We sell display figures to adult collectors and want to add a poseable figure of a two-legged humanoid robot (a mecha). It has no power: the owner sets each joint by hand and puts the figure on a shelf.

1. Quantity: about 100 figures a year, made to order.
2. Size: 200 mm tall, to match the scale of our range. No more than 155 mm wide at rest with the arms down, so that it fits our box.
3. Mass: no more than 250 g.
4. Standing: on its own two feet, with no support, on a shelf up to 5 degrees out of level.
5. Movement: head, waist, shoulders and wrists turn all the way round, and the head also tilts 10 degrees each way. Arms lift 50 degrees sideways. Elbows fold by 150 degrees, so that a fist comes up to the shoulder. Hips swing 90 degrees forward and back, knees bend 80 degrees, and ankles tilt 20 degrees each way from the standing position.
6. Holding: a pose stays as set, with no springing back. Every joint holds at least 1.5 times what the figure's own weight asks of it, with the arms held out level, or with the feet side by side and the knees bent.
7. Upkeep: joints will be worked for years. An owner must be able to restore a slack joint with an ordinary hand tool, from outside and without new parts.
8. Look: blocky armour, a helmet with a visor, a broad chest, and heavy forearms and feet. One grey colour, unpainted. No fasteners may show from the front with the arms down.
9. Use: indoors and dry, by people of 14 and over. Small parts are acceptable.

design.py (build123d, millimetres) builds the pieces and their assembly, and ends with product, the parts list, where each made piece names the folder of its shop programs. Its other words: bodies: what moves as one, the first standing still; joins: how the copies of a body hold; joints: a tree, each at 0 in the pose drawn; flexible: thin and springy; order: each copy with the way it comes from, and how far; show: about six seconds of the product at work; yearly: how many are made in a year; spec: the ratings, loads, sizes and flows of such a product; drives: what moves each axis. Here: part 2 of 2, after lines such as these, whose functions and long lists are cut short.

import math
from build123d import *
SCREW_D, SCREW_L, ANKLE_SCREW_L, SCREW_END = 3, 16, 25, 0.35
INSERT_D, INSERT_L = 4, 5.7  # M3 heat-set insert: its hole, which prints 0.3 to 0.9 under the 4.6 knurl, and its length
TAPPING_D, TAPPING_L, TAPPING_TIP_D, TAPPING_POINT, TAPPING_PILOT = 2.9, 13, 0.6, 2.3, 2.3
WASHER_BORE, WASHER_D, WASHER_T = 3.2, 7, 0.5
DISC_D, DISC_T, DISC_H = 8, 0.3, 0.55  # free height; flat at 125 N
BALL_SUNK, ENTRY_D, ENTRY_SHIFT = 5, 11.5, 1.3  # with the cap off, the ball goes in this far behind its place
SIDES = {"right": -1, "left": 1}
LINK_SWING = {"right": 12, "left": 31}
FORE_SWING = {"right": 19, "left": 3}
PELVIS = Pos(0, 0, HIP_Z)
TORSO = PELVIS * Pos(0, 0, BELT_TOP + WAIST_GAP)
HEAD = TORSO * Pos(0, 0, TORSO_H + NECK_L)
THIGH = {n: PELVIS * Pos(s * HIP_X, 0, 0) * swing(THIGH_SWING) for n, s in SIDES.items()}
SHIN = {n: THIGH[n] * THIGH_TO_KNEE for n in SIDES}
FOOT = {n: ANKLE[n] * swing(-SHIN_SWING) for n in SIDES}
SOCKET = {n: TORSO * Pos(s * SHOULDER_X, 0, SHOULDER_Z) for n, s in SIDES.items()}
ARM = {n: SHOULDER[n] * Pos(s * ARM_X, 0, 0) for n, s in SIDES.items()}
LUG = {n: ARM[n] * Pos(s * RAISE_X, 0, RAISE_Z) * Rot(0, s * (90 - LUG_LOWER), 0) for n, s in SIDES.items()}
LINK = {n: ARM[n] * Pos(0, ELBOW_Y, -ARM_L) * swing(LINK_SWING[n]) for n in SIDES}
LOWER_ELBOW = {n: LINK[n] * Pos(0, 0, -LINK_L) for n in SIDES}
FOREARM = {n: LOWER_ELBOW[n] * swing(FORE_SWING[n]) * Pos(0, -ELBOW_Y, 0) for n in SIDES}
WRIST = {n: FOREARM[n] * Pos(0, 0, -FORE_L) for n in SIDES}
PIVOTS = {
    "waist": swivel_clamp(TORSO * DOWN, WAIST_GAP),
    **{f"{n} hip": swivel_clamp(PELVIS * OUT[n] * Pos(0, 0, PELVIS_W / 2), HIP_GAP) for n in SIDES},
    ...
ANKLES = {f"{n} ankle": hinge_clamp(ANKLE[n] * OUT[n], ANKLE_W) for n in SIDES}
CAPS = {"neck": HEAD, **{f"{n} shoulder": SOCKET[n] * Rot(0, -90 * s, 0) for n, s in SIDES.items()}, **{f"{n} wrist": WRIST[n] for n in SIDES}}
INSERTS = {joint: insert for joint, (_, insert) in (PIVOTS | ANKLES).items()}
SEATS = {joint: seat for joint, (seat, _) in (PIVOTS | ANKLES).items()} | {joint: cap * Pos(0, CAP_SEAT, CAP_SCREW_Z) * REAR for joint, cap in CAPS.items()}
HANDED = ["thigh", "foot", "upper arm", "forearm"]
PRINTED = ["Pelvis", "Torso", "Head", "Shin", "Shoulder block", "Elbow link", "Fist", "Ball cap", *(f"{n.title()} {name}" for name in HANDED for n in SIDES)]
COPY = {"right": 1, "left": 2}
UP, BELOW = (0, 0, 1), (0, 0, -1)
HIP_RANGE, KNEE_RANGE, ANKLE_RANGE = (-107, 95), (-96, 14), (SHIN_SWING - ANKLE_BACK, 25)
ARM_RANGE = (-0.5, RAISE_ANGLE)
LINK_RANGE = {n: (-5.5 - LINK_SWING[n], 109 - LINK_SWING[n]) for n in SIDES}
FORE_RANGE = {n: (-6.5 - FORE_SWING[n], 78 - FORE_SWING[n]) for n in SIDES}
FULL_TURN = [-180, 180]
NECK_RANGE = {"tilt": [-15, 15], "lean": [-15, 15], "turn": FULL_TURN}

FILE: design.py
SHOULDER_RANGE = {"right": {"tilt": [-5, 5], "lean": [-4.5, 4.5], "turn": FULL_TURN}, "left": {"tilt": [-1, 1], "lean": [-0.5, 8.5], "turn": FULL_TURN}}
WRIST_RANGE = {"right": {"tilt": [-17, 37], "lean": [-21, 24], "turn": FULL_TURN}, "left": {"tilt": [-39, 15], "lean": [-13, 31], "turn": FULL_TURN}}


def spot(place):
    return [round(v, 3) for v in place.position]


def way(place, direction):
    """A direction of the place's own, in the product's frame."""
    return [round(v, 5) for v in (place * Pos(*direction)).position - place.position]


def numbered(name, joints, first=1):
    """The name of each joint's copy."""
    return {joint: f"{name}-{k}" for k, joint in enumerate(joints, first)}


SCREW = numbered("Pivot screw", PIVOTS) | numbered("Ankle screw", ANKLES) | numbered("Cap screw", CAPS)
UNDER_HEAD = numbered("Disc spring", SEATS), numbered("Disc spring", SEATS, len(SEATS) + 1), numbered("Washer", SEATS)
INSERT, CAP = numbered("Insert", INSERTS), numbered("Ball cap", CAPS)
CARRIERS = {"hip": "Pelvis-1", "knee": "Shin-{}", "ankle": "Shin-{}", "arm": "Shoulder block-{}", "elbow": "Elbow link-{}", "lower elbow": "Elbow link-{}"}
CARRIER = {"waist": "Torso-1", **{f"{n} {joint}": copy.format(COPY[n]) for n in SIDES for joint, copy in CARRIERS.items()}}  # the link that each insert is set in
UPRIGHT = [*CAPS, *(f"{n} arm" for n in SIDES)]  # the figure is built face down, so these screws go in downward, and all others level


def fittings(*joints):
    """Screw, springs, washer and insert or cap of these joints; they move with the link that the screw is fast in."""
    return [names[joint] for joint in joints for names in (SCREW, *UNDER_HEAD, INSERT | CAP)]


def handed(n):
    """One side's thigh, foot, upper arm and forearm."""
    return [f"{n.title()} {name}-1" for name in HANDED]


def limb_bodies(n):
    k, (thigh, foot, arm, forearm) = COPY[n], handed(n)
    return {
        f"{n} foot": [foot],
        f"{n} shin": [f"Shin-{k}", *fittings(f"{n} knee", f"{n} ankle")],
        f"{n} thigh": [thigh],
        f"{n} block": [f"Shoulder block-{k}", *fittings(f"{n} arm")],
        f"{n} upper arm": [arm],
        f"{n} link": [f"Elbow link-{k}", *fittings(f"{n} elbow", f"{n} lower elbow")],
        f"{n} forearm": [forearm, *fittings(f"{n} wrist")],
        f"{n} fist": [f"Fist-{k}"],
    }


def hinge(name, on, moves, place, limits, holds_by, axis=(-1, 0, 0), **more):
    return {"name": name, "type": "hinge", "on": on, "moves": moves, "at": spot(place), "axis": way(place, axis), "holds_by": holds_by, **({"range": list(limits)} if limits else {}), **more}


def ball(name, on, moves, place, axis, limits, stud):
    return {"name": name, "type": "ball", "on": on, "moves": moves, "at": spot(place), "axis": way(place, axis), "range": limits, "holds_by": [CAP[name], stud]}


def leg_joints(n):
    """The left foot stays on the floor, so the left leg's joints run upward from it. The figure is lifted to swing a leg right through."""
    shin, (thigh, foot, _, _) = f"Shin-{COPY[n]}", handed(n)
    rows = [
        (f"{n} hip", "pelvis", f"{n} thigh", THIGH[n], HIP_RANGE, ["Pelvis-1", thigh]),
        (f"{n} knee", f"{n} thigh", f"{n} shin", SHIN[n], KNEE_RANGE, [thigh, shin]),
        (f"{n} ankle", f"{n} shin", f"{n} foot", FOOT[n], ANKLE_RANGE, [foot, shin]),
    ]
    if n == "left":
        return [hinge(name, lower, upper, *rest, axis=(1, 0, 0), lifted=True) for name, upper, lower, *rest in reversed(rows)]
    return [hinge(*row, lifted=True) for row in rows]


def arm_joints(n):
    """The shoulder ball swings block and arm all round and leans them a little; the arm's own hinge lifts it sideways."""
    k, (_, _, arm, forearm) = COPY[n], handed(n)
    block, link = f"Shoulder block-{k}", f"Elbow link-{k}"
    return [
        ball(f"{n} shoulder", "torso", f"{n} block", SOCKET[n], (-1, 0, 0), SHOULDER_RANGE[n], block),
        hinge(f"{n} arm", f"{n} block", f"{n} upper arm", LUG[n], ARM_RANGE, [arm, block], axis=(0, -SIDES[n], 0)),
        hinge(f"{n} elbow", f"{n} upper arm", f"{n} link", LINK[n], LINK_RANGE[n], [arm, link]),
        hinge(f"{n} lower elbow", f"{n} link", f"{n} forearm", LOWER_ELBOW[n], FORE_RANGE[n], [forearm, link]),
        ball(f"{n} wrist", f"{n} forearm", f"{n} fist", WRIST[n], UP, WRIST_RANGE[n], f"Fist-{k}"),
    ]


def put(copy, place, direction, travel):
    return {"put": [copy], "from": way(place, direction), "travel": travel}


def screw_set(joint):
    """A screw that goes in level carries its springs and washer on its shank."""
    return {"group": f"{joint} screw", "steps": [{"put": [SCREW[joint]]}, *(put(names[joint], SEATS[joint], BELOW, 30) for names in UNDER_HEAD)]}


def set_insert(joint):
    """An insert is pressed in hot and square, and cools before its screw goes in."""
    return put(INSERT[joint], INSERTS[joint], UP, 15)


def drive(joint):
    """Where the well opens upward, washer and springs are laid in first, and it centres them for the screw."""
    if joint in UPRIGHT:
        return [put(names[joint], SEATS[joint], UP, 45) for names in (*reversed(UNDER_HEAD), SCREW)]
    return [put(f"@{joint} screw", SEATS[joint], UP, 45)]


def close_ball(joint, copy, way_out=1):
    """The ball goes in behind its place and forward into the front cup, and cap and screw follow from the rear; way_out is -1 where the socket is put on the ball."""
    path = [way(CAPS[joint], (0, way_out * ENTRY_SHIFT, 0)), way(CAPS[joint], (0, 0, -way_out * 15))]
    return [{"put": [copy], "path": path}, put(CAP[joint], CAPS[joint], (0, 1, 0), 15), *drive(joint)]


def limb_groups(n):
    """What is built aside for one side."""
    k, (thigh, foot, arm, forearm) = COPY[n], handed(n)
    return [
        {"group": f"{n} leg", "steps": [
            {"put": [f"Shin-{k}"]}, set_insert(f"{n} ankle"), set_insert(f"{n} knee"),
            put(foot, SHIN[n], BELOW, 30), *drive(f"{n} ankle"), put(thigh, THIGH[n], UP, 25), *drive(f"{n} knee")]},
        {"group": f"{n} shoulder", "steps": [
            {"put": [f"Shoulder block-{k}"]}, set_insert(f"{n} arm"), put(arm, LUG[n], UP, 25), *drive(f"{n} arm")]},
        {"group": f"{n} hand", "steps": [{"put": [forearm]}, *close_ball(f"{n} wrist", f"Fist-{k}")]},
        {"group": f"{n} arm", "steps": [
            {"put": [f"Elbow link-{k}"]}, set_insert(f"{n} elbow"), set_insert(f"{n} lower elbow"),
            put(f"@{n} hand", FOREARM[n], BELOW, 20), *drive(f"{n} lower elbow"), put(f"@{n} shoulder", ARM[n], UP, 20), *drive(f"{n} elbow")]},
    ]


def crouch(share):
    """Both legs bent alike, with the soles flat and the trunk upright."""
    return {f"{n} {joint}": share * angle for n in SIDES for joint, angle in (("hip", 28), ("knee", -52), ("ankle", 24))}


product = {
    "name": "Poseable mecha figure",
    "yearly": 100,
    "pieces": {
        **{name: {"folder": name.lower().replace(" ", "_"), "material": "PA12", "finish": "#a8a8a8 plastic"} for name in PRINTED},
        "Pivot screw": {"bought": f"ISO7380 M{SCREW_D}x{SCREW_L} with locking patch DIN 267-28", "finish": "zinc steel"},
        "Ankle screw": {"bought": f"ISO7380 M{SCREW_D}x{ANKLE_SCREW_L} with locking patch DIN 267-28", "finish": "zinc steel"},
        "Cap screw": {"bought": f"TAPPING {TAPPING_D}x{TAPPING_L}"},
        "Insert": {"bought": f"INSERT M{SCREW_D}x{INSERT_L}"},
        "Washer": {"bought": f"ISO7089 M{SCREW_D}"},
        "Disc spring": {"bought": f"disc spring {DISC_D} x {WASHER_BORE} x {DISC_T}, free height {DISC_H}, 104 N", "material": "spring steel 51CrV4", "finish": "phosphated, dark grey", "grams": 0.1, "flexible": True},
    },
    "bodies": {
        **limb_bodies("left"), **limb_bodies("right"),
        "pelvis": ["Pelvis-1", *fittings("right hip", "left hip")],
        "torso": ["Torso-1", *fittings("waist", "right shoulder", "left shoulder")],
        "head": ["Head-1", *fittings("neck")],
    },
    "joins": [[INSERT[joint], CARRIER[joint], "press"] for joint in INSERTS],  # heat-set
    "joints": [
        *leg_joints("left"), *leg_joints("right"),
        hinge("waist", "pelvis", "torso", TORSO, None, ["Pelvis-1", "Torso-1"], axis=UP),
        ball("neck", "torso", "head", HEAD, UP, NECK_RANGE, "Torso-1"),
        *arm_joints("right"), *arm_joints("left"),
    ],
    "drives": [],  # every joint is set by hand
    "order": [
        *(screw_set(joint) for joint in SEATS if joint not in UPRIGHT), *limb_groups("right"), *limb_groups("left"),
        {"group": "pelvis", "steps": [{"put": ["Pelvis-1"]}, *(set_insert(f"{n} hip") for n in SIDES)]},
        {"put": ["Torso-1"]}, set_insert("waist"),
        put("@pelvis", PELVIS, BELOW, 10), *drive("waist"),
        *(step for n, s in SIDES.items() for step in (put(f"@{n} leg", PELVIS, (s, 0, 0), 10), *drive(f"{n} hip"))),
        *(step for n in SIDES for step in close_ball(f"{n} shoulder", f"@{n} arm")),
        *close_ball("neck", "Head-1", -1),
    ],
    "show": [
        {"move": {"neck.turn": 40, "right elbow": 30, "right lower elbow": 25, "left elbow": 15, "left lower elbow": 45, "left shoulder.turn": 15}, "seconds": 0.9},
        {"move": {**crouch(1), "waist": 35, "neck.turn": -35, "right shoulder.turn": 85, "right elbow": -LINK_SWING["right"], "right lower elbow": -FORE_SWING["right"], "right wrist.turn": 70}, "seconds": 1.2},
        {"move": {"waist": -35, "neck.turn": 35, "right shoulder.turn": 10, "right elbow": 35, "right lower elbow": 30, "right wrist.turn": 0,
                  "left shoulder.turn": 85, "left elbow": -LINK_SWING["left"], "left lower elbow": -FORE_SWING["left"], "left wrist.turn": -60}, "seconds": 1.2},
        {"move": {**crouch(0), "waist": 0, "neck.turn": 0, "neck.tilt": 10, "right shoulder.turn": 150, "left shoulder.turn": 150, "right arm": 50, "left arm": 50,
                  "right elbow": 0, "right lower elbow": 0, "left elbow": -15, "left lower elbow": 10, "right wrist.tilt": 10, "left wrist.tilt": -10}, "seconds": 1.5},
        {"move": {"neck.tilt": 0, "right shoulder.turn": 0, "left shoulder.turn": 0, "right arm": 0, "left arm": 0, "left elbow": 0, "left lower elbow": 0,
                  "right wrist.tilt": 0, "left wrist.tilt": 0, "left wrist.turn": 0}, "seconds": 1.3},
    ],
    "spec": {"size": [None, None, 200], "grams": 200},
}
